We make components for hobby aircraft, with assembly lines and a tool room of our own. We now need a complete small quadcopter with a camera and guarded propellers. It is for beginners who fly in living rooms and, on calm days, in gardens. They bump into walls, land hard and hold the aircraft by its body. They want to watch live 2-megapixel video on a phone, to see from coloured lights which way the aircraft faces, and to let it hold its height by itself. The camera is the only payload.

Owners will fit our spare parts at home. They must be able to match a new propeller to its place by touch. Our lines assemble by hand with small screwdrivers.

The aircraft must work with our charger, which takes one 3.7 V lithium cell on a BT2.0 two-way plug, and with our 2.4 GHz handset.

| Need | Target or limit |
|---|---|
| Yearly volume | 100,000 |
| Size over everything | at most 370 x 370 x 140 mm |
| Flying mass | target 135 g, limit 170 g |
| Flight on one charge, camera on | 6 min |
| Mean electrical power | 18 W |
| Full lift | at least 1.25 times the weight |
| Camera view, set from the handset | level to straight down |
| Flat wall at 1 m/s | no blade touches it, nothing stays bent |
| Drop onto its feet, hard floor | 0.3 m, still flies |
| Pinch on the body | 10 N, stays closed |
| Blocked rotor | power off within 0.5 s |
| Changing the cell; taking off the camera | no tools |
| Changing propellers, guards, landing gear | without opening the body |
| Conditions | 5 to 35 °C; storage in damp rooms |

# The design

**What hovering demands**

1. **Load case.** I add up the planned pieces and get about 154 g, over the 135 g target, so I size everything for 154 g. That is 1.51 N, or 0.38 N a rotor in hover. The lift target asks for 0.47 N a rotor.

2. **Four large, slow rotors.** Ideal hover power falls as the discs grow. Four discs of 146 mm have 0.067 m², so it is 1.51 × √(1.51 / (2 × 1.2 × 0.067)) = 4.6 W. Discs of 65 mm, which a small motor could turn directly, would need 146/65 times as much, 10.4 W before losses. I put the rotors on a square, 116 mm from the centre. Neighbours are 164 mm apart, so their discs clear by 18 mm.

**Turning a large propeller with a small motor**

3. **Geared brushed motors.** Brushless motors could drive these propellers directly, but each needs a three-phase controller. A coreless 8.5 x 20 mm brushed motor needs one transistor. It runs free at 46,000 rpm on 3.7 V, so it gives 0.77 mN·m per ampere. At full lift, estimated at 53 gf and 5,600 rpm, a rotor needs about 1.9 W ideal, or 3.1 W at 60% efficiency: 5.3 mN·m. Ten teeth driving 62 give a ratio of 6.2. At 1.7 A and 80% gear efficiency the drive gives 1.7 × 0.77 × 6.2 × 0.8 = 6.5 mN·m. With 0.5 ohm in the winding and 0.1 ohm of leads, switch and cell it reaches about 5,400 rpm at that current, or 5,700 rpm at the 1.4 A that 5.3 mN·m needs. That is too close to 5,600 rpm to rely on before the lift test.

4. **One carrier holds the mesh.** Module 0.3 puts the shafts 10.8 mm apart, and thin shells would not hold that. A carrier in glass-filled PA6 holds the motor and two 3 x 6 x 2 mm ball bearings, 19 mm apart between centres. The blades overhang the upper bearing by 10.5 mm.

5. **A rotor that cannot preload its bearings.** The headed steel shaft slides through both inner rings. The gear, pressed onto its knurl, passes the lift into the lower bearing. The propeller stops 0.3 mm above the upper one. A 2.6 mm hexagon carries the torque and an M1.6 screw only holds the propeller down. A push-on spinner covers the screw.

6. **Cooling.** Each motor stands under a cap with four slots and an open side, over a pod floor with six 3 mm holes.

**A light body that people squeeze**

7. **Two PP shells, 0.75 mm thick.** ABS at the same wall would be 1.05/0.90 = 1.17 times as heavy. The shells meet in a butt joint, which a pinch could push out of line. Ribs from each shell therefore reach 1.5 mm across the seam in turn and back the other rim, 0.2 mm clear. Backed only every 13 to 18 mm, the rims could step by an estimated 0.74 mm, almost the whole wall, so along the arms each is backed at least every 11 mm. Eight screws from below close the body, and four of them also clamp the carriers.

**Knocks and landings**

8. **Guards that bend.** Each PP guard has three ribbed spokes and a rim around the outer side of its disc. Against a flat wall the rim stands 10.7 mm ahead of the blades. At 1 m/s two guards share 0.077 J. At an estimated 1.1 N/mm each gives 8.4 mm and carries 9.2 N. The rim lies about 3 mm below the blade tips. The inner side is still open, so fingers of a hand on the body can reach the turning blades. Each guard must become a closed ring that keeps them off; its height is to be worked out, and its mass costs flight time and part of the 16 g left to the limit.

9. **Skids.** Two PP skids with a 91 mm track plug into sockets, with two screws each. The tilting lens head keeps about 18 mm above the floor.

**Looking straight down**

10. **Only the lens head tilts.** If the whole housing turned, its rear upper corner, √(16² + 12.9²) = 20.6 mm from the axis, would hit the belly, 13 mm above the axis. So the housing stays still and a 16.6 mm wide head turns on two trunnions. A 2 g servo drives it directly. Even 5 g at the lens face, 20 mm out, asks for 1 mN·m, and the servo is rated at 10. The flex loops below the axis to keep slack.

11. **Taking it off.** Two T rails slide into the keel and a sprung barb drops behind the housing. A finger lifts the barb with about 4 N (estimate), after the belly plug is pulled by its long grip.

**Cell, current and control**

12. **The cell slides in from the tail.** A hatch underneath would compete with the camera's rails. The 750 mAh cell, 25 x 44 x 8.5 mm, lies in a bay 10 mm high, so it may swell by a sixth. The door has a moulded spring catch. The plugs are joined outside and stowed on a shelf above the cell.

13. **Current.** Four motors at 2 A and 0.7 A for the rest make 8.7 A, against 9 A for the plug, 10 A for the fuse and 15 A for the cell (20 × 0.75). A blocked motor, with about 0.1 ohm of leads, switch and cell, would draw 3.7/0.6 = 6 A. Shunts let the controller hold it to 2 A and stop all four motors after 0.2 s.

14. **A quiet sensor.** The main board hangs in four soft grommets. At 4.5 N/mm each and about 4.4 g it rings near 320 Hz, below the motors' 580 Hz or so at full lift. In hover they turn near 490 Hz, and the grommets still pass about three quarters of that shaking. It and the blades' beat, 160 to 190 Hz, are left to the sensor's filter. A barometer under foam holds the height.

15. **Leads.** Motor and light pairs lie in notches in each arm and plug into the main board. Green lenses mark the front, red ones the rear.

**Making, at 100,000 a year**

- Injection moulding, with draft on ribs and bosses:
  - PP for shells, propellers, spinners, guards and skids. The lower shell needs a long slide for the bay.
  - ABS for door, camera housing and lens head, acetal for gears, PA6 for pinions, PA6-GF30 for carriers, PC for lenses.
- Rotor shafts: cold-headed from C10C wire, knurled, tapped, ground and blackened.
- Foam pads: die-cut. Circuit boards: FR4, etched and soldered.
- Bought: motors, bearings, cell, servo, lens module, WiFi board, switch, aerial, plugs and sockets, grommets, hinge pin and 33 screws.

**Assembly**

1. Press bearings into the carriers, pinions onto motors and gears onto shafts. Slide in the shafts, then the motors.
2. Fit lenses, light boards and switch board to the lower shell, then the four drives.
3. Screw in the main board and plug in the leads.
4. Close the upper shell and drive its eight screws.
5. Fit guards, propellers and spinners.
6. Build the camera on the bench, slide it on and plug it in. Fit the skids.
7. Insert the cell, stow the plugs, and pin on the door.

A motor change means taking off propellers and guards, then opening the shells.

**Check against the brief**

The model that follows still lacks the closed guard rings and the deeper spoke ribs; both hold up its release.

| Target | Verdict |
|---|---|
| 100,000 a year | not shown: the processes suit it, but the mould cavities and the hours for driving 33 screws by hand are to be worked out |
| Size | met: 331 x 331 x 125 mm of 370 x 370 x 140 mm, which the closed guards must keep to as well |
| Mass | 135 g missed, at about 154 g as modelled. Closing the guards takes some 280 mm more rim on each, about 8 g in all, and the deeper spoke ribs perhaps 3 g. That makes 165 g, so the 170 g limit is still to be proved on the scales; question to the buyer: may it stay above the target, as no cheap change saves 30 g? |
| 6 min | to be tested: 0.75 Ah / (4 × 1.3 + 0.7 A) = 7.6 min, using nearly the whole charge. Closed guards and deeper spoke ribs shorten this: at 165 g the motors would draw 5.2 × (165/154)^1.5 = 5.8 A, which leaves 0.75 Ah / 6.5 A = 6.9 min. Flying 6 min then takes 0.65 Ah, 87% of the charge. A 650 mAh cell would have to be run flat for that, so I take 750 mAh in the same size and mass; 8.7 A is 12C for it, so a rating of 20C is enough |
| 18 W | missed: 5.9 A × 3.7 V = 22 W in hover, partly because of the extra mass; question to the buyer: is that, and 6.5 A × 3.7 V = 24 W with closed guards and deeper spoke ribs, acceptable if it flies 6 min? |
| Lift 1.25 | to be tested: 4 × 53 / 154 = 1.38, or 1.28 at 165 g |
| Camera view | met: 0 to 90° |
| Live video, lights, height hold | to be tested: picture and range of the 2-megapixel module over WiFi, and height hold with the firmware. The lenses lie in the arms' undersides; if they don't show from above, they must reach up the arms' sides |
| Guarded propellers | missed: fingers of a hand on the body can reach the blades (point 8) |
| Wall at 1 m/s | missed on my estimates: with two guards 2.3 mm is left before the blades, with one alone almost nothing (12 mm of room, 11.8 mm of bending, and 13 N against an estimated 14 N at yield), and at 165 g it would bend 12.2 mm and reach them. A rim that slides up the wall may reach them at 5.5 N. The knock brings 9.2 N, so I expect that case to fail: the spokes need deeper ribs, to be worked out and tested, at some cost in mass |
| Drop of 0.3 m | to be tested: 0.45 J, or 0.49 J at 165 g |
| Pinch of 10 N | to be tested: with ribs 13 mm apart or more, the rims may step by up to 0.74 mm on a 0.75 mm wall, and moulding scatter can use up the last 0.01 mm. Of that step 0.2 mm is clearance and 0.54 mm bending, which falls at least with the square of the spacing. At 11 mm I expect 0.2 + 0.54 × (11/13)² = 0.59 mm, which leaves 0.16 mm for scatter |
| Blocked rotor | to be tested with the firmware: 0.2 s planned |
| Cell and camera without tools | met: fingers work the door's catch, the camera's barb and the plugs |
| Propellers, guards, landing gear | met: screws outside the body; pips under one hand of propeller match pips under its pods |
| Charger and handset | charger met: BT2.0 plug and one 3.7 V cell; handset to be tested: the 2.4 GHz receiver must match its protocol |
| Conditions | to be tested |

One more weak spot stays open: a push of 5 to 6 N up or down at a guard's corner bends it for good. The closed ring and its ribs must stiffen that corner too; their depth there is to be worked out. That the guards leave the inner side of each disc open I don't accept (point 8).

design.py (build123d, millimetres) builds the pieces and their assembly, and ends with product, the parts list, where each made piece names the folder of its shop programs. Part 1 of 3:

FILE: design.py
"""Camera quadcopter with geared brushed rotors, propeller guards and skids. The nose points to -y."""

import functools
import math
from bisect import bisect
from itertools import accumulate

from build123d import *


# ---- Airframe. u runs out along an arm, v across it; heights are above the floor.
ROTOR_U = 116
ARMS = {"rear right": 45, "rear left": 135, "front left": 225, "front right": 315}
PROP_ANGLES = (-40, 52, -59, 39)
SEAM = 94  # at the pods
SEAM_LINE = [(0, 85), (38, 85), (86, SEAM), (200, SEAM)]  # radius, height: the seam drops toward the waist
WALL, RIB = 0.75, 0.74
LEAN = 0.06  # both shells lean in from the seam
# u, half width, fullness of the section above and below the seam
RIM_ROWS = [(26, 26, 2.1, 3), (33, 20.6, 2.1, 3), (42, 16.9, 2.2, 2.8), (52, 14.3, 2.3, 2.6), (62, 12.3, 2.3, 2.5), (72, 10.6, 2.4, 2.5),
            (83, 9.1, 2.5, 2.6), (93, 8.3, 2.8, 3), (99, 8.9, 3.2, 4.2), (104, 10.3, 3.5, 5), (110, 12.1, 3.8, 5.5), (ROTOR_U, 13, 3.8, 5.5)]
DECK, POD_FLOOR = 101, 77.3
# radius, crown, belly
HEIGHT_ROWS = [(0, 110, 58), (20, 109.5, 59), (35, 108.4, 62), (50, 106.5, 68.5), (64, 104.4, 75.5), (80, 102.2, 81.3), (90, 101.2, 83.3), (101, DECK, POD_FLOOR), (118, DECK, POD_FLOOR)]
CAP_D, CAP_TOP, CAP_CHORD = 12.2, 109, 1.2
CAP_SLOT_ANGLES, CAP_SLOT_W, CAP_SLOT_SILL = (-80, -28, 28, 80), 1.5, 102.5
POD_VENT_R, POD_VENT_D, POD_WINDOW_TOP = 5.6, 3, 83
PANEL_R, PANEL_TIP_U, PANEL_H = 8.5, 91, 0.35  # the low teardrop on each pod's deck
PIP_D, PIP_H, PIP_R = 1.8, 0.4, 12  # pips under the B propellers and under their pods pair them up

# ---- Screws and bosses
BIG, SMALL = 1.7, 1.4  # tapping screws
PILOT = {BIG: 1.3, SMALL: 1.1}
CLEAR = {BIG: 1.9, SMALL: 1.6}
WELL = {BIG: 3.7, SMALL: 3.1}
BOSS = {BIG: 3.6, SMALL: 3.2}
SHELL_SCREW_L = 6
ROOT_U, ROOT_SEAT = 47, 88
NECK_U, NECK_SEAT = 95.5, 91.8
SEAT_T, CRUSH = 1, 0.04  # CRUSH: how far a rib bites into what it holds
LOWER_TAB_US, UPPER_TAB_US = (26, 34, 43, 53, 62, 72, 82), (30, 39, 48, 58, 67, 77, 85)  # at the tail the upper tabs just clear the thumb's recess
TAB_H, TAB_W, TAB_GAP, TAB_RIB_L = 1.5, 2.4, 0.2, 14
CLIP_U, CLIP_V, CLIP_TOP = 56, 4.6, 86.5
LEDGE_ANGLES, LEDGE_R = (-125, -50, 0, 50, 125), 10.2
LUG_W, LUG_H, LUG_TOE_R, LUG_HEEL_ANGLE = 4.4, 7, 21.5, 61

MODULE, PINION_TEETH, GEAR_TEETH, SHIFT, BACKLASH = 0.3, 10, 62, 0.4, 0.1
RATIO = GEAR_TEETH / PINION_TEETH
CENTRES = MODULE * (PINION_TEETH + GEAR_TEETH) / 2
MOTOR_U = ROTOR_U - CENTRES
MOTOR_D, MOTOR_L, MOTOR_SHAFT_D, MOTOR_SHAFT_L, MOTOR_Z = 8.5, 20, 1, 5, 84.5
PINION_Z, PINION_W = 79.9, 3.3
GEAR_Z, GEAR_W = 80.3, 2.5
BEARING_BORE, BEARING_D, BEARING_W, INNER_RING_D, BALL_D, BALL_CIRCLE = 3, 6, 2, 3.9, 0.8, 4.4  # MR63
TUBE_D, TUBE_LOW, TUBE_TOP = 7.5, 86, 107
SLEEVE_D, SLEEVE_TOP = 10.5, 103
RING_R, RING_H, EAR_T = 11.6, 2.2, 1.2
SHAFT_D, SHAFT_TOP, SHAFT_HEX, SHAFT_HEX_L, SHAFT_CHAMFER = 2.99, 114, 2.6, 4.5, 0.2  # ground 0.006 to 0.012 under the bearings' bore
SHAFT_HEAD_D, SHAFT_HEAD_T, KNURL_D, KNURL_L = 4.2, 0.9, 3.1, 3.5
SHAFT_L = SHAFT_TOP - GEAR_Z
PROP_SCREW_D, PROP_SCREW_L, SHAFT_THREAD_L, SHAFT_BORE, SHAFT_BORE_L = 1.6, 4, 3.6, 1.25, 4.8
HUB_GAP = 0.3  # the rotor's end float: neither the propeller's screw nor the carrier's growth loads the bearings

# ---- Propeller. Heights are above the hub's lower end.
PROP_Z, PROP_R = TUBE_TOP + HUB_GAP, 73
STEM_D, HUB_D, HUB_H, SPIGOT_D, SPIGOT_H, BLADE_H, HUB_FLOOR = 7, 9, 12.2, 6, 2.8, 9.2, 1.2
SPINNER_D, TOP = 9.2, 125
SPINNER_RIB_W, SPINNER_BITE, PRY_W, PRY_H = 0.5, 0.045, 3, 0.9
# radius, chord as seen from above, blade angle, thickness
BLADE_ROWS = [(2.5, 6.8, 20, 2.3), (8, 9, 23, 1.7), (16, 13.6, 24, 1.15), (26, 18.2, 21, 0.95), (40, 16.6, 16, 0.85), (55, 13.6, 12, 0.8), (74, 10, 9, 0.78)]
CAMBER, TIP_CORNER = 0.04, 3.5

# ---- Guard, about the rotor's axis; heights are above the seam
GUARD_R, GUARD_CENTRE, GUARD_RIM_W, GUARD_T = 80.5, 4.5, 4.8, 1.2
GUARD_SPOKE_W, GUARD_SIDE_U, GUARD_KNEE_V, GUARD_CORNER_ANGLE = 4.2, 12.8, 62, 77.5
GUARD_TOP_LINE = [(0, 4.3), (57, 4.6), (76.3, 18), (83.5, 14.6)]  # radius from the rim's centre, height
GUARD_HUG_R, GUARD_SCREW_R, GUARD_SEAT, GUARD_SCREW_L = 13.05, 15.3, 2.6, 8
GUARD_RIB_W, GUARD_COLLAR_T, GUARD_COLLAR_U = 1.2, 1.2, 5
GUARD_RIB_LINE = [(0, 0), (20, 0), (59, 0.3), (76, 13.4), (GUARD_R, 13.4)]  # radius from the rim's centre, height of the ribs' lower edge
GUARD_RIM_RIB_R, GUARD_RIM_RIB_LOW = 76.5, 14.8

# ---- Skids
SKID_X, LEG_Y, FOOT_Y, FOOT_R = 45.5, 45, 53, 9
SOCKET_W, SOCKET_T, SOCKET_LOW, SOCKET_ROOF, LEG_SCREW_Z = 10.4, 7, 66.5, 75, 71
LEG_PAD_W, LEG_PAD_T = 6.4, 0.6  # the round seat of each leg's screw
LEG_W, LEG_T, RAIL_W, RAIL_T = 7.4, 3, 4, 3

# ---- Battery bay and door
CELL_W, CELL_L, CELL_T, CELL_Y, CELL_Z = 25, 44, 8.5, 6.6, 60.4
KEEL_Z, KEEL_HALF, KEEL_REAR = 57, 15.3, 34
CELL_REAR = CELL_Y + CELL_L / 2
BAY_HALF, BAY_FRONT, BAY_ROOF, LEDGE_X = 13, CELL_REAR - CELL_L - 0.05, CELL_Z + 10, 11  # room for a cell that has swollen by a sixth
RUNNER_X, RUNNER_W = 4.65, 1.2
TONGUE_W, TONGUE_Y, TONGUE_Z = 6, -5, CELL_Z + CELL_T - CRUSH
ROOF_EAR_SPAN, SHELF_SPAN, SHELF_Z = (-11, -5), (11, 26), BAY_ROOF + 1.25
STOWED_X, STOWED_Y, LEAD_CLIP_Y, LEAD_LOOP_Y, POWER_LEAD_D = 9.3, 17, 13, 3, 1.3  # the cell's plug and its flying socket lie on the shelf
MOUTH_HALF, MOUTH_TOP, LINTEL_Y, THUMB_R = 14.3, 76.4, 31.5, 7.4
HINGE_Y, HINGE_Z, HINGE_D, HINGE_L, KNUCKLE_R, KNUCKLE_W = 32.2, 58.7, 1.5, 28, 1.8, 4
DOOR_T, DOOR_GAP, DOOR_OPEN, CATCH_W, CATCH, CATCH_T, CATCH_SWING, CATCH_TAB = 1.1, 0.25, 120, 7, 0.7, 1.1, 10, 3.8
DOOR_PAD_W, DOOR_PAD_H, DOOR_PAD_T, DOOR_PAD_CORNER, DOOR_PAD_Z = 12, 5, 5, 1.5, 66.3
DOOR_INSIDE = DOOR_T - 0.02
CATCH_BEND, CATCH_R, CATCH_RISE = (-7.2, 13.7), 0.7, 22  # the centre of the catch's bend from the hinge, its inside radius, and the slope of the upper leg
CATCH_SILL = CATCH_BEND[1] - CATCH_R - 0.2  # of the door's window for the catch

# ---- Lights
LENS_U, LENS_L, LENS_W, LENS_SEAT, LENS_LOW, LENS_TILT, LENS_T = 80, 16, 6, 86.5, 80.6, 15, 1.05
LIGHT_SCREW_U, LIGHT_PEG_U, LIGHT_WIRE_U, LIGHT_WIRE_V = -11.3, 9.3, -7.6, 1.2  # from the lens's middle
LIGHT_BOARD_W, THIN_BOARD_T, LIGHT_PEG_HOLE, WIRE_HOLE = 6.4, 0.8, 1.3, 0.6
LIGHT_SEAT = LENS_T + 1  # the board stands off the lens by the height of its solder joints

# ---- Boards. Places on a board are from its middle.
BOARD_W, BOARD_L, BOARD_T, BOARD_Y, BOARD_Z = 40, 36, 0.8, 4, 77.5
BOARD_HOLES = [(x, y) for x in (-16.7, 16.7) for y in (-14.8, 14.8)]
DAMPER_BORE, DAMPER_HOLE, DAMPER_D, DAMPER_T, DAMPER_SQUEEZE, POST_D = 2.8, 4, 5.4, 2, 0.3, 3.8
BOARD_SCREW_Z, BOARD_SCREW_L, BOARD_SCREW_FLANGE = BOARD_Z + BOARD_T + DAMPER_T - DAMPER_SQUEEZE, 5, 4
CORNERS = [(1, 1), (-1, 1), (-1, -1), (1, -1)]  # in the order of ARMS
MOTOR_SOCKETS = [(x * 16.8, y * 8.6) for x, y in CORNERS]
LIGHT_SOCKETS = [(x * 11.6, y * 15.3) for x, y in CORNERS]
LINK_SOCKET, POWER_PADS, AERIAL_PAD, BAROMETER = (-17.3, 0), (-7.3, 14.5), (18, 0), (0, -14.2)
FOAM_W, FOAM_T, FOAM_CORNER, FOAM_WINDOW = 5.8, 2, 0.8, 3.6
SWITCH_BOARD_X, SWITCH_BOARD_Y, SWITCH_BOARD_Z, SWITCH_BOARD_W, SWITCH_BOARD_L = -23.6, 15.5, 67.2, 9, 31
SWITCH_BOARD_HOLES = [(0, -13), (0, 13)]
SWITCH_AT, CAMERA_SOCKET_AT = -5.4, 5.6
SWITCH_PINS, SWITCH_LEGS, SWITCH_PIN_HOLE, SWITCH_LEG_HOLE, SWITCH_TRAVEL = (-2, 0, 2), (-4.1, 4.1), 0.9, 1.3, 2
LINK_PADS = [(3.1, 0.6 + 2 * k) for k in range(5)]
# pins, pitch, length, width, height, pin, hole
MOTOR_PLUG = (2, 2, 5.9, 4.5, 6, 0.5, 0.75)  # JST PH
LIGHT_PLUG = (2, 1.25, 4.25, 3.2, 4.7, 0.3, 0.5)  # Molex PicoBlade
CAMERA_PLUG = (4, 2, 9.9, 4.5, 6, 0.5, 0.75)
LINK_PLUG = (5, 1.25, 8, 3.2, 4.7, 0.3, 0.5)
VIDEO_PLUG = (4, 1, 6, 2.9, 4.25, 0, 0)  # JST SH, surface-mounted
SERVO_PLUG = (3, 1, 5, 2.9, 4.25, 0, 0)
POWER_PLUG = (2, 3, 6.6, 4.2, 7, 0, 1.1)  # BT2.0 on a lead, its housing
PLUG_GRIP, POWER_GRIP, CAMERA_GRIP = 2.2, 3.2, 8

# ---- Camera, about its tilt axis
CAMERA_Y, CAMERA_Z = -13, 44
CASE_WALL = 1
CASE_HALF, CASE_TOP, CASE_SHOULDER, CASE_FOOT_X, CASE_LOW, CASE_BACK = 21, 12.9, -2.5, 11.5, -12.5, 16
CASE_FACE = [(0, -14.5), (7, -13), (12.5, -9.8), (20, -8.7), (30, -6)]  # radius, y of the domed front
SLOT_HALF, SLOT_TOP = 8.7, 7.6
BOX_X, BOX_LOW, BOX_FRONT, BOX_BACK = 39, -5.4, -5.4, 13.4
CASE_SCREW_X, CASE_SCREW_Z = 14.8, 6
HEAD_HALF, HEAD_R, HEAD_FACE, CHIN_HALF, CHIN_Z = 8.3, 7, -20, 5, -17.5
TRUNNION_D, LENS_D = 6, 6.8
HEAD_SCREW_AT, HEAD_PEG_AT = (-15.6, -10.5), (-6, -4.9)
SENSOR_W, SENSOR_L = 8.4, 7
SERVO_X, SERVO_H, SERVO_L, SERVO_T, OUTPUT_D, OUTPUT_FLATS, OUTPUT_X, OUTPUT_L = 21.3, 14.5, 16, 8, 3.6, 2.8, 16.6, 3
WIFI_Z, WIFI_W, WIFI_FRONT, WIFI_BACK = 9, 39, -6.3, 14.9
WIFI_SOCKET_X, WIFI_SOCKET_Y, FLEX_W, FLEX_T, FLEX_LOOP = 18.15, 9.5, 6, 0.15, 2
RAIL_X, RAIL_L, RAIL_STEM, RAIL_HEAD, RAIL_NECK, RAIL_SLIDE = 8, 9, 1.6, 4, 1.6, 12
LATCH_Y, LATCH_L, LATCH_W, LATCH_BARB = CAMERA_Y + CASE_BACK + 0.1, 14.5, 4.8, 1.05
GATE_Y, LEAD_HOLE = 21, 2.4
CASE_VENTS = [(-8, 10.8), (0, 10.8), (8, 10.8), (14.5, 0), (14.5, -2.6)]

UP = (Align.CENTER, Align.CENTER, Align.MIN)
DOWN = (Align.CENTER, Align.CENTER, Align.MAX)


# ================================================================ Shapes that several pieces share

def blend(rows, x, start=None):
    """The row at x, on curves that pass through the given rows and never overshoot them. start, if given: the first size's slope at the first row; both ends then run out level."""
    k = min(max(bisect([r[0] for r in rows], x) - 1, 0), len(rows) - 2)
    step = rows[k + 1][0] - rows[k][0]
    t = (x - rows[k][0]) / step
    rate = lambda i, c: (rows[i + 1][c] - rows[i][c]) / (rows[i + 1][0] - rows[i][0])

    def slope(i, c):
        if i in (0, len(rows) - 1):
            return rate(max(i - 1, 0), c) if start is None else start * (i == 0 and c == 1)
        p, q = rate(i - 1, c), rate(i, c)
        return 2 * p * q / (p + q) if p * q > 0 else 0

    return [(1 + 2 * t) * (1 - t) ** 2 * rows[k][c] + t * (1 - t) ** 2 * step * slope(k, c) + t * t * (3 - 2 * t) * rows[k + 1][c] + t * t * (t - 1) * step * slope(k + 1, c)
            for c in range(1, len(rows[0]))]


def polar(r, angle):
    return r * math.cos(math.radians(angle)), r * math.sin(math.radians(angle))


def peg(tip, root, d, draft=0.6):
    """A round boss or core pin, d across at its tip, that widens toward its root."""
    way = Vector(root) - Vector(tip)
    if not draft:
        return Solid.make_cylinder(d / 2, way.length, Plane(tip, z_dir=way))
    return Solid.make_cone(d / 2, d / 2 + way.length * math.tan(math.radians(draft)), way.length, Plane(tip, z_dir=way))


def fin(xs, ys, zs, axis="z", draft=0.6):
    """A rib or block of these spans at its tip. Along the axis the span runs from the tip to the root, toward which it widens."""
    spans, k = [xs, ys, zs], "xyz".index(axis)
    tip, root = spans.pop(k)
    wires = []
    for level, grow in ((tip, 0), (root, abs(root - tip) * math.tan(math.radians(draft)))):
        (a0, a1), (b0, b1) = ((min(s) - grow, max(s) + grow) for s in spans)
        wires.append(Wire.make_polygon([(*p[:k], level, *p[k:]) for p in ((a0, b0), (a1, b0), (a1, b1), (a0, b1))]))
    return Solid.make_loft(wires, ruled=True)


def both(half):
    return -half, half


def on_arms(*shapes):
    return [s.rotate(Axis.Z, a) for shape in shapes for s in shape.solids() for a in ARMS.values()]


def seam_at(u):
    """Half width and height of the rim at u."""
    half = blend(RIM_ROWS, u, start=-1)[0]
    (r0, z0), (r1, z1) = SEAM_LINE[1:3]
    return half, z0 + (z1 - z0) * min(max((math.hypot(u, half) - r0) / (r1 - r0), 0), 1)


def skin_rib(u, side, count):
    """Points from an arm's ridge (side 1) or keel (-1) to its rim at u. Near the waist the ribs bend, so that neighbouring arms run smoothly into each other."""
    (half, seam), n = seam_at(u), blend(RIM_ROWS, u, start=-1)[1 + (side < 0)]
    bend, fine = min(1, (ROTOR_U - u) / 30), []
    along = lambda f: math.sqrt(max(u * u - bend * half * half * (1 - f * f), 0))
    for k in range(201):
        across = 1 - (1 - k / 200) ** 4
        rise = max(1 - (across * along(across) / u) ** n, 0) ** (1 / n)
        high = (blend(HEIGHT_ROWS, math.hypot(along(across), across * half), start=0)[side < 0] - seam) * rise
        across *= 1 - LEAN * abs(high) / half
        fine.append(Vector(along(across), across * half, seam + high))
    run = [0, *accumulate((b - a).length for a, b in zip(fine, fine[1:]))]
    spots = [(bisect(run, s := run[-1] * k / count) - 1, s) for k in range(1, count)]
    return [fine[0], *(fine[i] + (fine[i + 1] - fine[i]) * ((s - run[i]) / (run[i + 1] - run[i])) for i, s in spots), fine[-1]]


@functools.cache
def skin_ribs(count=40):
    waist = RIM_ROWS[0][0]
    places = [waist + (ROTOR_U - waist) * (math.hypot(k, 8) - 8) / (math.hypot(count, 8) - 8) for k in range(count + 1)]
    return [skin_rib(u, 1, 11) + skin_rib(u, -1, 13)[-2::-1] for u in places]


@functools.cache
def skin(depth=0):
    """The airframe as one solid, or the room that far inside it: one flank is lofted from the waist to the pod, and repeated eight times."""
    ribs, edges = skin_ribs(), []
    for i, rib in enumerate(ribs):
        points = []
        for j, p in enumerate(rib):
            onward = Vector(1, -1, 0) if i == 0 else Vector(1, 0, 0) if i == len(ribs) - 1 else ribs[i + 1][j] - ribs[i - 1][j]
            around = Vector(0, 1, 0) if j == 0 else Vector(0, -1, 0) if j == len(rib) - 1 else (rib[j + 1] - p).normalized() + (p - rib[j - 1]).normalized()
            points.append(p - onward.cross(around).normalized() * depth)
        way = Vector(1, 1, 0).normalized() if i == 0 else Vector(0, 1, 0)
        ends = [(b - a if 0 < i < len(ribs) - 1 else way * (b - a).dot(way)) for a, b in (points[:2], points[-2:])]
        edges.append(Edge.make_spline(points, [Vector(e.X, e.Y, 0) for e in ends], parameters=list(range(len(points))), scale=False))
    flank = Shell.make_loft([Wire([e]) for e in edges]).face()
    nose = Face.revolve(edges[-1], -180, Axis((ROTOR_U, 0, 0), (0, 0, 1)))
    return Solid(Shell([f.rotate(Axis.Z, a) for f in (flank, flank.mirror(Plane.XZ), nose) for a in ARMS.values()])).fix()


def above_seam(lift=0):
    with BuildPart() as room:
        with BuildSketch(Plane.XZ):
            with BuildLine():
                line = [(r, z + lift) for r, z in SEAM_LINE]
                FilletPolyline(*line, radius=50)
                Polyline(line[-1], (line[-1][0], 200), (0, 200), line[0])
            make_face()
        revolve(axis=Axis.Z)
    return room.part


def inside(*shapes, turn=45):
    """Bosses and ribs, ended in the middle of the shell's wall. Those of an arm are drawn along x."""
    with BuildPart() as fittings:
        add(shapes)
        add(skin(WALL / 2).rotate(Axis.Z, turn), mode=Mode.INTERSECT)
    return fittings.part


def rim_tabs(us, side):
    """Ribs on both flanks of an arm. Their tabs reach up (side 1) or down (-1) across the seam and back the other shell's rim against a grip."""
    back = WALL + TAB_GAP
    with BuildPart() as tab:
        with BuildSketch(Plane.YZ):
            Polygon((1, -TAB_RIB_L), (1, -0.4), (-back, -0.4), (-back - 0.05, TAB_H - 0.6), (-back - 0.45, TAB_H), (-TAB_W, TAB_H), (-TAB_W - 0.2, -TAB_RIB_L), align=None)
        extrude(amount=1, both=True)
        add(fin(both(RIB / 2), both(TAB_W + 1), (TAB_H, -TAB_RIB_L)), mode=Mode.INTERSECT)
    shape, tabs = tab.part if side > 0 else tab.part.mirror(Plane.XY), []
    for u in us:
        half, seam = seam_at(u)
        tabs.append(shape.rotate(Axis.Z, math.degrees(math.atan2(seam_at(u + 0.01)[0] - half, 0.01))).translate((u, half, seam)))
        if u > half:  # neighbouring arms share the tab at the waist
            tabs.append(tabs[-1].mirror(Plane.XZ))
    return tabs


def round_pod(shape, angles, u=ROTOR_U):
    return [shape.rotate(Axis.Z, a).translate((u, 0, 0)) for a in angles]


# ================================================================ Upper shell

def motor_cap(inset=0):
    """The dome over a motor, or the room that far inside it."""
    with BuildPart() as cap:
        add(peg((MOTOR_U, 0, CAP_TOP - inset), (MOTOR_U, 0, DECK - 3 - inset), CAP_D - 2 * inset, draft=1))
        fillet(cap.edges().group_by(Axis.Z)[-1], 1.6 - inset)
    return cap.part


def cap_mouth(back=0):
    """What is left off the cap on the side of the hub."""
    x = MOTOR_U + CAP_CHORD - back
    with BuildPart() as mouth:
        with BuildSketch(Plane.XZ):
            Polygon((x + 0.3, DECK - 4), (x + 12, DECK - 4), (x + 12, CAP_TOP + 1), (x - 0.4, CAP_TOP + 1), align=None)
        extrude(amount=CAP_D, both=True)
    return mouth.part


def cap_slots():
    return round_pod(fin((-CAP_D / 2 - 1, -CAP_D / 2 + 2.1), both(CAP_SLOT_W / 2), (CAP_SLOT_SILL, CAP_TOP + 1), draft=1), CAP_SLOT_ANGLES, MOTOR_U)


@functools.cache
def make_upper_shell():
    bosses = [peg((ROOT_U, 0, ROOT_SEAT + SEAT_T), (ROOT_U, 0, CAP_TOP), BOSS[BIG]), peg((NECK_U, 0, SEAM), (NECK_U, 0, CAP_TOP), BOSS[BIG])]
    pilots = [peg((ROOT_U, 0, ROOT_SEAT + 8), (ROOT_U, 0, ROOT_SEAT), PILOT[BIG] - 0.1, draft=0.5), peg((NECK_U, 0, DECK - 1.8), (NECK_U, 0, SEAM - 1), PILOT[BIG] - 0.05, draft=0.5)]
    clamps = round_pod(fin((LEDGE_R + 0.2, 14), both(RIB / 2), (SEAM, DECK)), LEDGE_ANGLES)  # they hold the carrier's ring down
    with BuildPart() as opening:  # for the carrier's tube and sleeve
        with BuildSketch(Plane.XY.offset(DECK - 3)):
            with Locations((ROTOR_U - 2, 0)):
                SlotCenterToCenter(4, TUBE_D + 0.7)
            with Locations((ROTOR_U - 5.5, 0)):
                Rectangle(7, TUBE_D + 0.7)
        extrude(amount=4)
        add(motor_cap(WALL))
    with BuildPart() as keeper:  # it keeps the motor from rising out of mesh
        add(fin((MOTOR_U - CAP_D / 2, MOTOR_U - 2.8), both(RIB / 2), (MOTOR_Z + MOTOR_L + 0.3, CAP_TOP)))
        add(motor_cap(WALL / 2), mode=Mode.INTERSECT)
    with BuildPart() as panel:
        with BuildSketch(Plane.XY.offset(DECK + PANEL_H)):
            with BuildLine():
                flank = polar(PANEL_R, 180 - math.degrees(math.acos(PANEL_R / (ROTOR_U - PANEL_TIP_U))))
                ends = [(ROTOR_U + flank[0], s * flank[1]) for s in (1, -1)]
                Polyline(ends[0], (PANEL_TIP_U, 0), ends[1])
                ThreePointArc(ends[0], (ROTOR_U + PANEL_R, 0), ends[1])
            make_face()
        extrude(amount=2, dir=(0, 0, -1))
    with BuildPart() as shell:
        add(skin())
        add(above_seam(), mode=Mode.INTERSECT)
        add(on_arms(panel.part + (motor_cap() - cap_mouth())))
        add(skin(WALL), mode=Mode.SUBTRACT)
        add(on_arms(inside(*bosses, *clamps, *rim_tabs(UPPER_TAB_US, -1))))
        add(on_arms(opening.part.fuse(*cap_slots()), *pilots), mode=Mode.SUBTRACT)
        add(on_arms(keeper.part))
    return shell.part


# ================================================================ Lower shell

def screw_wells(grow=0):
    return [peg((u, 0, seat + grow), (u, 0, KEEL_Z), WELL[BIG] + 2 * grow) for u, seat in ((ROOT_U, ROOT_SEAT), (NECK_U, NECK_SEAT))]


def leg_section(inset, low, high):
    """The socket of a skid's leg; inset, its pocket or the leg's tenon."""
    with BuildPart() as socket:
        with BuildSketch(Plane.XY.offset(low)):
            RectangleRounded(SOCKET_W - 2 * inset, SOCKET_T - 2 * inset, SOCKET_T / 2 - inset - 0.3)
        extrude(amount=high - low, taper=0.6 if inset else -0.6)
    return socket.part


def on_legs(shape):
    return [shape.translate((x * SKID_X, y * LEG_Y, 0)) for x, y in CORNERS]


def leg_pads():
    """A round-bottomed seat for the screw stands on the outer wall of each socket."""
    with BuildPart() as pad:
        with BuildSketch(Plane.XZ.offset(-SOCKET_T / 2 - LEG_PAD_T)):
            with Locations((0, LEG_SCREW_Z + 6)):
                SlotCenterToCenter(12, LEG_PAD_W, rotation=90)
        extrude(amount=1.6)
        add(fin(both(LEG_PAD_W / 2 - 0.1), (0, SOCKET_T / 2 + LEG_PAD_T - 0.15), (LEG_SCREW_Z - 4, SOCKET_ROOF + 7)), mode=Mode.INTERSECT)
    return [pad.part.rotate(Axis.Z, 90 - 90 * y).translate((x * SKID_X, y * LEG_Y, 0)) for x, y in CORNERS]


def leg_screw_holes(reach=2):
    """Through the outer wall of each socket."""
    return [peg((x * SKID_X, y * (LEG_Y + 1.5), LEG_SCREW_Z), (x * SKID_X, y * (LEG_Y + SOCKET_T / 2 + reach), LEG_SCREW_Z), CLEAR[BIG], draft=0) for x, y in CORNERS]


def hinge_holes(reach=2):
    return [peg((s * (LEDGE_X - 0.5), HINGE_Y, HINGE_Z), (s * (KEEL_HALF + reach), HINGE_Y, HINGE_Z), HINGE_D - 0.03, draft=0) for s in (1, -1)]


def bay(reach=8):
    """The room for the cell, open to the tail, and the thumb's recess over the door's catch. The cell lies flat on two runners and two ledges."""
    back, step = KEEL_REAR + reach, KEEL_REAR - DOOR_T
    with BuildPart() as room:
        add(fin(both(LEDGE_X - 0.2), (BAY_FRONT, back), (KEEL_Z + 1.45, CELL_Z + 1), "y", 0.55))
        add([fin((x - RUNNER_W / 2, x + RUNNER_W / 2), (CELL_REAR - 0.5, BAY_FRONT - 1), (KEEL_Z, CELL_Z + 2), "y", 0.55) for x in both(RUNNER_X)], mode=Mode.SUBTRACT)
        add(fin(both(BAY_HALF), (BAY_FRONT, step + 0.5), (CELL_Z, BAY_ROOF), "y", 0.55))
        add(fin(both(BAY_HALF), (LINTEL_Y - 1, step + 0.5), (BAY_ROOF - 1, MOUTH_TOP - 0.05), "y", 0.55))
        add(fin(both(MOUTH_HALF), (step, back), (CELL_Z - 0.5, MOUTH_TOP + 0.02), "y", 0.55))
        add(peg((0, LINTEL_Y + 1, MOUTH_TOP), (0, back - 0.5, MOUTH_TOP), 2 * THUMB_R))
    return room.part


def cell_tongue():
    """It springs from the shelf and keeps the cell on its runners, and gives way to a cell that has swollen."""
    root = SHELF_SPAN[0]
    with BuildPart() as tongue:
        with BuildSketch(Plane.YZ):
            Polygon((root + 2, BAY_ROOF + 0.3), (root + 2, SHELF_Z), (root, SHELF_Z), (TONGUE_Y, TONGUE_Z + 1.1), (TONGUE_Y, TONGUE_Z), (TONGUE_Y + 2, TONGUE_Z + 0.03), align=None)
        extrude(amount=TONGUE_W / 2, both=True)
    return tongue.part


def camera_keyholes():
    """The camera's two rails go up through the wide ends and slide forward. A slit frees the tongue of its latch."""
    stop, mouth = CAMERA_Y - 0.05, CAMERA_Y + RAIL_SLIDE - 0.3
    side = [(RAIL_STEM / 2 + 0.1, stop), (RAIL_STEM / 2 + 0.1, mouth - 1.5), (RAIL_HEAD / 2 + 0.2, mouth), (RAIL_HEAD / 2 + 0.2, mouth + RAIL_L + 0.6)]
    with BuildPart() as holes:
        with BuildSketch(Plane.XY.offset(KEEL_Z - 1)):
            with Locations(*((x, 0) for x in both(RAIL_X))):
                Polygon(*side, *((-x, y) for x, y in side[::-1]), align=None)
            with Locations((0, LATCH_Y + LATCH_L)):
                Rectangle(LATCH_W + 2, LATCH_L + 1, align=(Align.CENTER, Align.MAX))
                Rectangle(LATCH_W, LATCH_L, align=(Align.CENTER, Align.MAX), mode=Mode.SUBTRACT)
        extrude(amount=3)
    return holes.part


def camera_barb():
    """It drops square behind the camera's back. A finger presses the tongue up with some 4 N to let the camera go."""
    low = KEEL_Z - LATCH_BARB
    with BuildPart() as barb:
        with BuildSketch(Plane.YZ):
            Polygon((LATCH_Y, KEEL_Z + 0.5), (LATCH_Y, low), (LATCH_Y + 1, low), (LATCH_Y + 9, KEEL_Z), (LATCH_Y + 9, KEEL_Z + 0.5), align=None)
        extrude(amount=LATCH_W / 2, both=True)
    return barb.part


def pod_windows():
    return round_pod(fin((10.3, 15), both(1.5), (POD_WINDOW_TOP, POD_FLOOR - 1), draft=1), (90, -90))


def guard_pilot():
    return peg((ROTOR_U + GUARD_SCREW_R, 0, SEAM + GUARD_SEAT - GUARD_SCREW_L - 0.6), (ROTOR_U + GUARD_SCREW_R, 0, SEAM + 1), PILOT[SMALL], draft=0)


def lens_outline(inset, top, low):
    with BuildPart() as shape:
        with BuildSketch(Plane.XY.offset(top)):
            SlotOverall(LENS_L - 2 * inset, LENS_W - 2 * inset)
        extrude(amount=low - top, taper=0.6 if inset > 0 else -0.6)
    return shape.part


def lens_window():
    return lens_outline(0, LENS_SEAT + 0.5, POD_FLOOR).translate((LENS_U, 0, 0))


def arm_fittings():
    """What stands inside one arm of the lower shell."""
    light_u = LENS_U + LIGHT_SCREW_U
    with BuildPart() as fittings:
        add(screw_wells(SEAT_T))
        add(peg((ROOT_U, 0, ROOT_SEAT + SEAT_T + 0.8), (ROOT_U, 0, ROOT_SEAT + 0.5), WELL[BIG] + 2 * SEAT_T - 0.1))  # a rim centres the upper shell's boss
        add(peg((ROOT_U, 0, ROOT_SEAT + SEAT_T), (ROOT_U, 0, ROOT_SEAT + 3), BOSS[BIG] + 0.15), mode=Mode.SUBTRACT)
        add(round_pod(fin((LEDGE_R, 14), both(RIB / 2), (SEAM - RING_H, POD_FLOOR)), LEDGE_ANGLES))  # the carrier's ring lies on these
        add(lens_outline(-WALL, LENS_SEAT, POD_FLOOR).translate((LENS_U, 0, 0)))
        add(peg((light_u, 0, LENS_SEAT), (light_u, 0, POD_FLOOR - 2), BOSS[SMALL]))
        add(fin((light_u, light_u + 2.8), both(0.5), (LENS_SEAT - 0.5, POD_FLOOR - 2)))
        add(fin((CLIP_U - RIB / 2, CLIP_U + RIB / 2), both(CLIP_V + 2.4), (CLIP_TOP, KEEL_Z)))  # cross rib, notched for the leads
        add([fin((CLIP_U - 2, CLIP_U + 2), (v - 1, v + 1), (CLIP_TOP - 2.5, CLIP_TOP + 1)) for v in both(CLIP_V)], mode=Mode.SUBTRACT)
        add(rim_tabs(LOWER_TAB_US, 1))
    return inside(fittings.part)


def belly_fittings():
    """The battery bay and the posts of the boards."""
    shoulder, clip_x = BOARD_Z - DAMPER_T, POWER_PADS[0]
    with BuildPart() as fittings:
        add(fin(both(BAY_HALF + 1.35), (BAY_FRONT - 0.95, KEEL_REAR - 1), (SHELF_Z, KEEL_Z)))
        add([fin(both(KEEL_HALF + 1), span, (CELL_Z + 3, SHELF_Z + 1)) for span in ((ROOF_EAR_SPAN[1], SHELF_SPAN[0]), (SHELF_SPAN[1], LINTEL_Y + 0.5))], mode=Mode.SUBTRACT)  # two ears and a shelf are left of the roof
        add([fin(both(BAY_HALF - 0.1), (BAY_FRONT + 0.1, ROOF_EAR_SPAN[0]), (BAY_ROOF - 1, SHELF_Z + 1)), fin(both(TONGUE_W / 2 + 1), ROOF_EAR_SPAN, (BAY_ROOF - 1, SHELF_Z + 1)),
             fin(both(CATCH_W / 2 + 0.8), (HINGE_Y + CATCH_BEND[0] - CATCH_R - CATCH_T - 0.7, LINTEL_Y), (BAY_ROOF - 1, SHELF_Z + 1))], mode=Mode.SUBTRACT)
        add([fin((clip_x + s * POWER_LEAD_D, clip_x + s * (POWER_LEAD_D + 1.6)), (LEAD_CLIP_Y - 0.6, LEAD_CLIP_Y + 0.6), (SHELF_Z + 3.5, SHELF_Z - 0.3)) for s in (1, -1)])  # they pinch the flying lead, and spare its joints
        add(fin(both(KEEL_HALF - 0.2), (LINTEL_Y, KEEL_REAR + 8), (MOUTH_TOP + 1.05, KEEL_Z)))
        add(peg((0, LINTEL_Y + 0.05, MOUTH_TOP), (0, KEEL_REAR + 8, MOUTH_TOP), 2 * (THUMB_R + 0.9)))
        for x, y in BOARD_HOLES:  # a damper sits on each shoulder, and the screw seats on the spigot's end
            add([peg((x, BOARD_Y + y, shoulder), (x, BOARD_Y + y, KEEL_Z), POST_D), peg((x, BOARD_Y + y, BOARD_SCREW_Z - 0.3), (x, BOARD_Y + y, shoulder), DAMPER_BORE - 0.04),
                 peg((x, BOARD_Y + y, BOARD_SCREW_Z), (x, BOARD_Y + y, BOARD_SCREW_Z - 0.3), DAMPER_BORE - 0.4, draft=30),
                 fin((math.copysign(BAY_HALF + 1, x), x), (BOARD_Y + y - 1, BOARD_Y + y + 1), (SHELF_Z - 0.3, KEEL_Z))])
        add([peg((SWITCH_BOARD_X, SWITCH_BOARD_Y + y, SWITCH_BOARD_Z), (SWITCH_BOARD_X, SWITCH_BOARD_Y + y, KEEL_Z), BOSS[SMALL]) for x, y in SWITCH_BOARD_HOLES])
        add(on_legs(leg_section(0, SOCKET_ROOF - 3, SOCKET_ROOF + 1).scale(0.98, about=(0, 0, SOCKET_ROOF + 1))))
    return inside(fittings.part, turn=0)


@functools.cache
def make_lower_shell():
    guard_u, light_u = ROTOR_U + GUARD_SCREW_R, LENS_U + LIGHT_SCREW_U
    with BuildPart() as keel:
        add(fin(both(KEEL_HALF), (BAY_FRONT - 1.2, KEEL_REAR), (KEEL_Z, MOUTH_TOP), draft=1))
        fillet(keel.edges().group_by(Axis.Z)[0], 0.7)
    with BuildPart() as lug:  # takes the guard's screw
        with BuildSketch(Plane.XY.offset(SEAM - LUG_H)):
            with Locations((guard_u - 2.5, 0)):
                SlotCenterToCenter(5, LUG_W - 0.4)
        extrude(amount=LUG_H + 1, taper=-2)
        with BuildSketch(Plane.XZ):  # the guard's middle rib stands on this toe, and the ends of its collar on two heels
            Polygon((guard_u, SEAM - LUG_H + 1), (ROTOR_U + LUG_TOE_R, SEAM - 1.5), (ROTOR_U + LUG_TOE_R, SEAM + 1), (guard_u, SEAM + 1), align=None)
        toe = extrude(amount=2, both=True, mode=Mode.PRIVATE)
        add(toe & fin((guard_u - 1, guard_u + 10), both(0.8), (SEAM - LUG_H, SEAM + 1), draft=1))
        add(round_pod(fin((GUARD_HUG_R - 1.5, GUARD_HUG_R + GUARD_COLLAR_T + 0.2), both(1.2), (SEAM - 2.5, SEAM + 1), draft=2), both(LUG_HEEL_ANGLE)))
    arm_holes = [*screw_wells(), *pod_windows(), lens_window(),
                 *(peg((u, 0, seat + 3), (u, 0, seat - 1), CLEAR[BIG], draft=0) for u, seat in ((ROOT_U, ROOT_SEAT), (NECK_U, NECK_SEAT))),
                 *round_pod(peg((POD_VENT_R, 0, POD_FLOOR - 1), (POD_VENT_R, 0, POD_FLOOR + 2), POD_VENT_D, draft=0), range(0, 360, 60)),
                 guard_pilot(), peg((light_u, 0, LENS_SEAT - 5), (light_u, 0, LENS_SEAT + 1), PILOT[SMALL], draft=0)]
    switch_y, socket_y = SWITCH_BOARD_Y + SWITCH_AT, SWITCH_BOARD_Y + CAMERA_SOCKET_AT
    socket_l, socket_w = (size / 2 + 0.25 for size in CAMERA_PLUG[2:4])
    pips = [peg((*polar(ROTOR_U, a), POD_FLOOR - PIP_H), (*polar(ROTOR_U, a), POD_FLOOR + 0.3), PIP_D, draft=10) for a in list(ARMS.values())[1::2]]
    gate_pad = peg((0, GATE_Y, KEEL_Z - LATCH_BARB), (0, GATE_Y, KEEL_Z + 0.5), 2.6, draft=30)
    belly_holes = [bay(), camera_keyholes(), *hinge_holes(), *on_legs(leg_section(1, SOCKET_LOW - 0.1, SOCKET_ROOF)), *leg_screw_holes(),
                   fin(both(LEDGE_X + 0.1), (HINGE_Y - KNUCKLE_R - 0.3, KEEL_REAR + 2), (KEEL_Z + 1.2, KEEL_Z - 1), draft=0),  # room for the door's knuckles
                   fin((SWITCH_BOARD_X - 1.25, SWITCH_BOARD_X + 1.25), (switch_y - 2.5, switch_y + 2.5), (SWITCH_BOARD_Z - 3, KEEL_Z)),
                   fin((SWITCH_BOARD_X - socket_w, SWITCH_BOARD_X + socket_w), (socket_y - socket_l, socket_y + socket_l), (SWITCH_BOARD_Z - 3, KEEL_Z)),
                   *(peg((x, BOARD_Y + y, BOARD_SCREW_Z - BOARD_SCREW_L - 0.6), (x, BOARD_Y + y, BOARD_SCREW_Z + 1), PILOT[SMALL], draft=0) for x, y in BOARD_HOLES),
                   *(peg((SWITCH_BOARD_X, SWITCH_BOARD_Y + y, SWITCH_BOARD_Z - 3.75), (SWITCH_BOARD_X, SWITCH_BOARD_Y + y, SWITCH_BOARD_Z + 1), PILOT[SMALL], draft=0) for x, y in SWITCH_BOARD_HOLES)]
    with BuildPart() as shell:
        add([skin(), keel.part, *on_arms(lug.part), *on_legs(leg_section(0, SOCKET_LOW, SOCKET_ROOF + 7)), *leg_pads(), *pips, gate_pad])
        add([above_seam(), skin(WALL)], mode=Mode.SUBTRACT)
        add([belly_fittings(), *on_arms(arm_fittings())])
        add([*belly_holes, *on_arms(*arm_holes)], mode=Mode.SUBTRACT)
        add([camera_barb(), cell_tongue()])
    return shell.part


@functools.cache
def make_battery_door():
    """About its hinge."""
    face, top, half = KEEL_REAR - HINGE_Y, MOUTH_TOP - HINGE_Z - DOOR_GAP, MOUTH_HALF - DOOR_GAP
    inner, lintel, narrow = face - DOOR_INSIDE, LINTEL_Y - HINGE_Y, LEDGE_X - DOOR_GAP
    with BuildPart() as door:
        with BuildSketch(Plane.XZ.offset(-face)):
            Polygon((-narrow, 0), (narrow, 0), (narrow, 2.75), (half, 2.75), (half, top), (-half, top), (-half, 2.75), (-narrow, 2.75), align=None)
        extrude(amount=face - inner)
        for s in (1, -1):
            with BuildSketch(Plane.YZ.offset(s * (narrow - KNUCKLE_W / 2))):
                Circle(KNUCKLE_R)
                Polygon((0, -0.99), (3.1, -0.94), (3.1, 0.05), (1.2, 1), (1.2, KNUCKLE_R + 0.05), (0, KNUCKLE_R), align=None)  # the heel stops the door against the bay's floor
                Circle(HINGE_D / 2 + 0.08, mode=Mode.SUBTRACT)
            extrude(amount=KNUCKLE_W / 2, both=True)
        add(fin(both(CATCH_W / 2 + 1), (inner - 0.1, face + 1), (CATCH_SILL, top + 1), "y"), mode=Mode.SUBTRACT)
        back, throat = ([Vector(CATCH_BEND) + polar(r, a) for a in (90 + CATCH_RISE, 180, 269)] for r in (CATCH_R + CATCH_T, CATCH_R))
        with BuildSketch(Plane.YZ):  # a hairpin spring whose round bend swings clear under the lintel; a finger presses its end down, and the barb leaves the lintel
            with BuildLine():
                ThreePointArc(*back)
                Polyline(back[0], (lintel - 3.4, top - 0.55), (lintel - 0.9, top + DOOR_GAP + CATCH), (lintel - 0.35, top + DOOR_GAP + CATCH), (lintel - 0.3, top),
                         (face + CATCH_TAB, top - 0.07), (face + CATCH_TAB, top - 1.1), (lintel - 2.3, top - 1.3), throat[0])
                ThreePointArc(*throat)
                Polyline(throat[-1], (face, CATCH_SILL + 0.1), (face, CATCH_SILL + 0.1 - CATCH_T), back[-1])
            make_face()
        extrude(amount=CATCH_W / 2, both=True)
    return door.part


@functools.cache
def make_door_pad():
    """Self-adhesive foam, drawn free. It presses the cell home, and throws the door when the catch lets go."""
    with BuildPart() as pad:
        with BuildSketch():
            RectangleRounded(DOOR_PAD_W, DOOR_PAD_H, DOOR_PAD_CORNER)
        extrude(amount=DOOR_PAD_T)
    return pad.part


# ================================================================ Rotor drive

def teeth(count, shift):
    """The outline of an involute wheel, with a tooth on +x. The roots are deep enough for centres that are moulded 0.1 short."""
    pitch, pressure = MODULE * count / 2, math.radians(20)
    base, root, tip = pitch * math.cos(pressure), pitch + MODULE * (shift - 1.45), pitch + MODULE * (shift + (0.85 if shift > 0 else 1))
    involute = lambda a: math.tan(a) - a
    half = lambda r: math.degrees((MODULE * (math.pi / 2 + 2 * shift * math.tan(pressure)) - BACKLASH / 2) / (2 * pitch) + involute(pressure) - involute(math.acos(min(base / r, 1))))
    start, edges = max(base, root), []
    for k in range(count):
        a, radii = 360 * k / count, (start, (start + tip) / 2, tip)
        rise, fall = ([polar(r, a + s * half(r)) for r in radii] for s in (-1, 1))
        foot, heel = polar(root, a + half(start)), polar(root, a + 360 / count - half(start))
        edges += [Edge.make_three_point_arc(*rise), Edge.make_line(rise[2], fall[2]), Edge.make_three_point_arc(*fall[::-1]), Edge.make_line(foot, heel)]
        if start > root:
            edges += [Edge.make_line(fall[0], foot), Edge.make_line(heel, polar(start, a + 360 / count - half(start)))]
    return Face(Wire.combine(edges)[0])


def hexagon(across, low, high):
    with BuildPart() as prism:
        with BuildSketch(Plane.XY.offset(low)):
            RegularPolygon(across / 2, 6, major_radius=False)
        extrude(amount=high - low)
    return prism.part


@functools.cache
def make_pinion():
    with BuildPart() as pinion:
        extrude(teeth(PINION_TEETH, SHIFT), PINION_W, dir=(0, 0, 1))
        with Locations((0, 0, PINION_W)):
            CounterSinkHole((MOTOR_SHAFT_D - 0.03) / 2, 0.7, counter_sink_angle=60)
    return pinion.part


@functools.cache
def make_main_gear():
    hub_h = TUBE_LOW - GEAR_Z
    with BuildPart() as gear:
        extrude(teeth(GEAR_TEETH, -SHIFT), GEAR_W, dir=(0, 0, 1))
        add(peg((0, 0, GEAR_W), (0, 0, 0), MODULE * (GEAR_TEETH - 2), draft=55), mode=Mode.INTERSECT)  # the teeth's upper ends lead the pinion in
        with Locations((0, 0, 0.75), (0, 0, 2 * GEAR_W - 0.75)):
            Cylinder(7.7, GEAR_W, align=DOWN, mode=Mode.SUBTRACT)  # a web is left in the middle
        with PolarLocations(5.2, 6):
            Cylinder(1.75, 2 * GEAR_W, mode=Mode.SUBTRACT)
        with BuildSketch(Plane.XZ):
            Polygon((0, 0), (2.6, 0), (2.65, GEAR_W / 2), (2.55, hub_h - 0.6), (INNER_RING_D / 2 + 0.1, hub_h), (0, hub_h), align=None)
        revolve(axis=Axis.Z)
        with Locations(Location((0, 0, 0), (180, 0, 0))):  # it slips over the shank, and is pressed down the knurl onto the head
            CounterSinkHole((KNURL_D - 0.09) / 2, KNURL_D / 2 + 0.15, counter_sink_angle=60)
    return gear.part


@functools.cache
def make_rotor_shaft():
    """A headed pin, with the gear's seat at z = 0. It slides through the bearings by hand."""
    r, neck = SHAFT_D / 2, SHAFT_L - SHAFT_HEX_L
    with BuildPart() as shaft:
        with BuildSketch(Plane.XZ):
            Polygon((0, -SHAFT_HEAD_T), (SHAFT_HEAD_D / 2 - 0.2, -SHAFT_HEAD_T), (SHAFT_HEAD_D / 2, 0.2 - SHAFT_HEAD_T), (SHAFT_HEAD_D / 2, 0), (KNURL_D / 2, 0), (KNURL_D / 2, KNURL_L), (r, KNURL_L + 0.2),
                    (r, SHAFT_L - SHAFT_CHAMFER), (r - SHAFT_CHAMFER, SHAFT_L), (0, SHAFT_L), align=None)
        revolve(axis=Axis.Z)
        add(peg((0, 0, neck), (0, 0, SHAFT_L), SHAFT_HEAD_D, draft=0) - hexagon(SHAFT_HEX, neck, SHAFT_L), mode=Mode.SUBTRACT)
        with Locations((0, 0, SHAFT_L)):
            CounterBoreHole(SHAFT_BORE / 2, PROP_SCREW_D / 2, SHAFT_THREAD_L, SHAFT_BORE_L)  # tapped M1.6
    return shaft.part


CARRIER_PARTING = -EAR_T / 2


def sleeve_slit():
    """The motor's leads come down through it, and it lets the sleeve spring."""
    return fin((-CENTRES - 7, -CENTRES - 2), both(2.9), (1.2, SLEEVE_TOP - SEAM + 1), draft=1)

@functools.cache
def make_motor_carrier():
    """About the rotor's axis, with the ring's top at z = 0."""
    low, top, floor, mid, ear = TUBE_LOW - SEAM, TUBE_TOP - SEAM, MOTOR_Z - SEAM, CARRIER_PARTING, NECK_U - ROTOR_U
    with BuildPart() as carrier:
        with BuildSketch():
            Circle(RING_R)
            Circle(RING_R - 1.1, mode=Mode.SUBTRACT)
            Rectangle(1, 2 * RING_R - 1)
            Rectangle(2 * RING_R - 1, 1)
        extrude(amount=-RING_H)
        with BuildSketch():
            with Locations((ear + 3, 0)):
                SlotCenterToCenter(6, 4.6)
        extrude(amount=-EAR_T)
        add([peg((0, 0, z), (0, 0, mid), TUBE_D, draft=1) for z in (low, top)])
        add([peg((-CENTRES, 0, z), (-CENTRES, 0, mid), SLEEVE_D, draft=1) for z in (floor - 1, SLEEVE_TOP - SEAM)])
        add([fin((-CENTRES + 3, -2), both(w), (z, mid)) for z, w in ((low + 0.5, 0.5), (SLEEVE_TOP - SEAM - 0.5, 0.5))])
        with BuildSketch(Plane.XZ):  # seats for two bearings 3 x 6 x 2, 0.06 tight, with lead-ins; gear and propeller shut them in
            seat = BEARING_D / 2 - 0.03
            Polygon((0, low), (seat + 0.15, low), (seat, low + 0.3), (seat, low + BEARING_W), (2.55, low + BEARING_W), (2.45, mid), (2.63, top - BEARING_W),
                    (seat, top - BEARING_W), (seat, top - 0.3), (seat + 0.15, top), (0, top), align=None)
        revolve(axis=Axis.Z, mode=Mode.SUBTRACT)
        add(peg((-CENTRES, 0, floor), (-CENTRES, 0, top), MOTOR_D + 0.1, draft=0.55), mode=Mode.SUBTRACT)
        with Locations((-CENTRES, 0, floor)):  # three straight ribs grip the 8.5 can, 0.1 tight
            with PolarLocations(MOTOR_D / 2 - 0.05 + 0.25, 3):
                add(fin((-0.25, 0.25), both(0.3), (SLEEVE_TOP - MOTOR_Z - 2, 0), draft=0))
        add([peg((-CENTRES, 0, floor - 2), (-CENTRES, 0, floor + 1), 4.6, draft=2), peg((ear, 0, -3), (ear, 0, 1), CLEAR[BIG], draft=0), sleeve_slit()], mode=Mode.SUBTRACT)
    return carrier.part


def blade_line(r):
    """A point at the fraction f of half the chord, and off the camber line by the fraction g of half the thickness."""
    chord, angle, thick = blend(BLADE_ROWS, r)
    slope = math.tan(math.radians(angle))
    return lambda f, g=0: Vector(r, f * chord / 2, BLADE_H + f * chord / 2 * slope + CAMBER * chord * (0.6 - f * f) + g * thick / 2)


BLADE_STATIONS = [BLADE_ROWS[0][0] + (BLADE_ROWS[-1][0] - BLADE_ROWS[0][0]) * k / 16 for k in range(17)]
CHORD_STATIONS = [k / 3 - 1 for k in range(7)]


def blade():
    """Its leading edge is toward +y."""
    wires = []
    for r in BLADE_STATIONS:
        at, thick = blade_line(r), blend(BLADE_ROWS, r)[2]
        full = lambda f: (0.75 + (thick - 0.75) * (1 - f * f) * (1 + 0.35 * f)) / thick
        top, bottom = ([at(f, g * full(f)) for f in CHORD_STATIONS] for g in (1, -1))
        noses = [Edge.make_three_point_arc(top[k], at(s) + Vector(0, s * 0.25, 0), bottom[k]) for k, s in ((0, -1), (-1, 1))]
        wires.append(Wire([Edge.make_spline(top, parameters=CHORD_STATIONS), noses[1], Edge.make_spline(bottom, parameters=CHORD_STATIONS), noses[0]]))
    with BuildPart() as shape:
        add(Solid.make_loft(wires))
        with BuildSketch() as corners:
            with Locations((PROP_R + 2, 0)):
                Rectangle(2 * TIP_CORNER + 5, 20)
            tip_half = blend(BLADE_ROWS, PROP_R - TIP_CORNER)[0] / 2 + 0.5
            with Locations((PROP_R - 10, 0)):
                RectangleRounded(20, 2 * tip_half, TIP_CORNER + 0.5, mode=Mode.SUBTRACT)
        extrude(amount=HUB_H + 3, mode=Mode.SUBTRACT)
    return shape.part


@functools.cache
def make_propeller_a():
    """Lifts when it turns anticlockwise, seen from above."""
    socket = SHAFT_TOP - PROP_Z
    with BuildPart() as prop:
        with BuildSketch(Plane.XZ):
            Polygon((0, 0), (INNER_RING_D / 2 + 0.15, 0), (STEM_D / 2 - 0.1, 0.5), (STEM_D / 2, 5.2), (HUB_D / 2 - 0.05, 6.4), (HUB_D / 2, BLADE_H), (HUB_D / 2 - 0.08, HUB_H),
                    (SPIGOT_D / 2, HUB_H), (SPIGOT_D / 2, HUB_H + SPIGOT_H - 0.3), (SPIGOT_D / 2 - 0.2, HUB_H + SPIGOT_H), (0, HUB_H + SPIGOT_H), align=None)
        revolve(axis=Axis.Z)
        with PolarLocations(0, 2):
            add(blade())
        add([hexagon(SHAFT_HEX + 0.03, socket - SHAFT_HEX_L, socket), peg((0, 0, socket - SHAFT_HEX_L + 0.2), (0, 0, 0), SHAFT_D + 0.07, draft=0.5),
             peg((0, 0, 0.35), (0, 0, 0), SHAFT_D + 0.05, draft=30), peg((0, 0, socket), (0, 0, HUB_H), PROP_SCREW_D + 0.2, draft=0),
             peg((0, 0, socket + HUB_FLOOR), (0, 0, HUB_H + SPIGOT_H), 3.8)], mode=Mode.SUBTRACT)
    return prop.part


@functools.cache
def make_propeller_b():
    """Lifts when it turns clockwise."""
    with BuildPart() as prop:
        add(mirror(make_propeller_a(), about=Plane.XZ, mode=Mode.PRIVATE))
        under = blade_line(PIP_R)(0, -1).Z
        add([peg((x, 0, under - PIP_H - 0.3), (x, 0, under + 0.6), PIP_D, draft=5) for x in both(PIP_R)])
    return prop.part


def pry_notches():
    return [fin(both(PRY_W / 2), (s * (SPINNER_D / 2 - 0.9), s * SPINNER_D), (PRY_H, -1), draft=2) for s in (1, -1)]


@functools.cache
def make_spinner():
    """Three crush ribs hold it on the hub's plain spigot; a nail lifts it at two notches."""
    high, bore, grip = TOP - PROP_Z - HUB_H, SPIGOT_D / 2 + 0.12, SPIGOT_D / 2 - SPINNER_BITE
    with BuildPart() as rib:
        with BuildSketch(Plane.XZ):
            Polygon((bore + 0.1, 0.3), (grip, 0.8), (grip, SPIGOT_H + 0.5), (bore + 0.1, SPIGOT_H + 0.5), align=None)
        extrude(amount=SPINNER_RIB_W / 2, both=True)
    with BuildPart() as spinner:
        with BuildSketch(Plane.XZ):
            with BuildLine():
                Polyline((bore, SPIGOT_H + 0.1), (bore + 0.03, 0.3), (bore + 0.2, 0), (SPINNER_D / 2, 0), (SPINNER_D / 2 - 0.05, high - SPINNER_D / 2 + 0.3))
                RadiusArc((SPINNER_D / 2 - 0.05, high - SPINNER_D / 2 + 0.3), (0.5, high), -4.15)
                Polyline((0.5, high), (0, high), (0, high - 1.2), (0.8, high - 1.2))
                RadiusArc((0.8, high - 1.2), (bore, SPIGOT_H + 0.1), 3)
            make_face()
        revolve(axis=Axis.Z)
        with PolarLocations(0, 3):
            add(rib.part)
        add(pry_notches(), mode=Mode.SUBTRACT)
    return spinner.part


# ================================================================ Guard and skid

def guard_layer(top, low):
    """The dished layer between two depths under the guard's top."""
    with BuildPart() as layer:
        with BuildSketch(Plane.XZ):
            with BuildLine():
                for depth in (top, low):
                    (a, b, c, d), slant = [(r, z - min(depth, 3)) for r, z in GUARD_TOP_LINE], 0.3 * min(depth, 3)
                    b, c = (b[0] + slant, b[1]), (c[0], c[1] - slant / 2)
                    half = ((b[0] + c[0]) / 2, (b[1] + c[1]) / 2)
                    if depth > 3:
                        Polyline((0, -depth), (d[0], -depth))
                        continue
                    FilletPolyline(a, b, half, radius=16)
                    FilletPolyline(half, c, d, radius=1.8 - 0.5 * depth)
                for r, z in (GUARD_TOP_LINE[0], GUARD_TOP_LINE[-1]):
                    Line((r, z - top), (r, z - low if low <= 3 else -low))
            make_face()
        revolve(axis=Axis.Z)
    return layer.part.rotate(Axis.Z, 180).translate((GUARD_CENTRE, 0, 0))


def guard_plan():
    w, inner_r = GUARD_SPOKE_W / 2, GUARD_R - GUARD_RIM_W
    on_rim = lambda r, angle: (GUARD_CENTRE + polar(r, angle)[0], polar(r, angle)[1])
    near = lambda sketch, p: sketch.vertices().sort_by_distance((*p, 0))[0]
    corner, knee = on_rim(GUARD_R, GUARD_CORNER_ANGLE), (GUARD_SIDE_U - w + 1, GUARD_KNEE_V + 1)
    with BuildSketch() as outer:
        with BuildLine():
            Polyline((GUARD_CENTRE + GUARD_R, 0), (3, 0), (3, 13.4), (GUARD_SIDE_U - w, 15), knee, corner)
            RadiusArc(corner, (GUARD_CENTRE + GUARD_R, 0), GUARD_R)
        make_face()
        for p, r in ((corner, 8), (knee, 20), ((GUARD_SIDE_U - w, 15), 6)):
            fillet(near(outer, p), r)
    corner, knee, apex = on_rim(inner_r, GUARD_CORNER_ANGLE - 2.2), (GUARD_SIDE_U + w + 0.6, GUARD_KNEE_V), (GUARD_CENTRE + math.sqrt(inner_r ** 2 - w * w), w)
    with BuildSketch() as window:
        with BuildLine():
            Polyline(apex, (22, w), (GUARD_SIDE_U + w - 0.3, 10.5), knee, corner)
            RadiusArc(corner, apex, inner_r)
        make_face()
        for p, r in ((corner, 4), (knee, 17), (apex, 9), ((22, w), 10), ((GUARD_SIDE_U + w - 0.3, 10.5), 14)):
            fillet(near(window, p), r)
    with BuildSketch() as plan:
        add(outer.sketch)
        add(window.sketch, mode=Mode.SUBTRACT)
        mirror(about=Plane.XZ)
    return plan.sketch
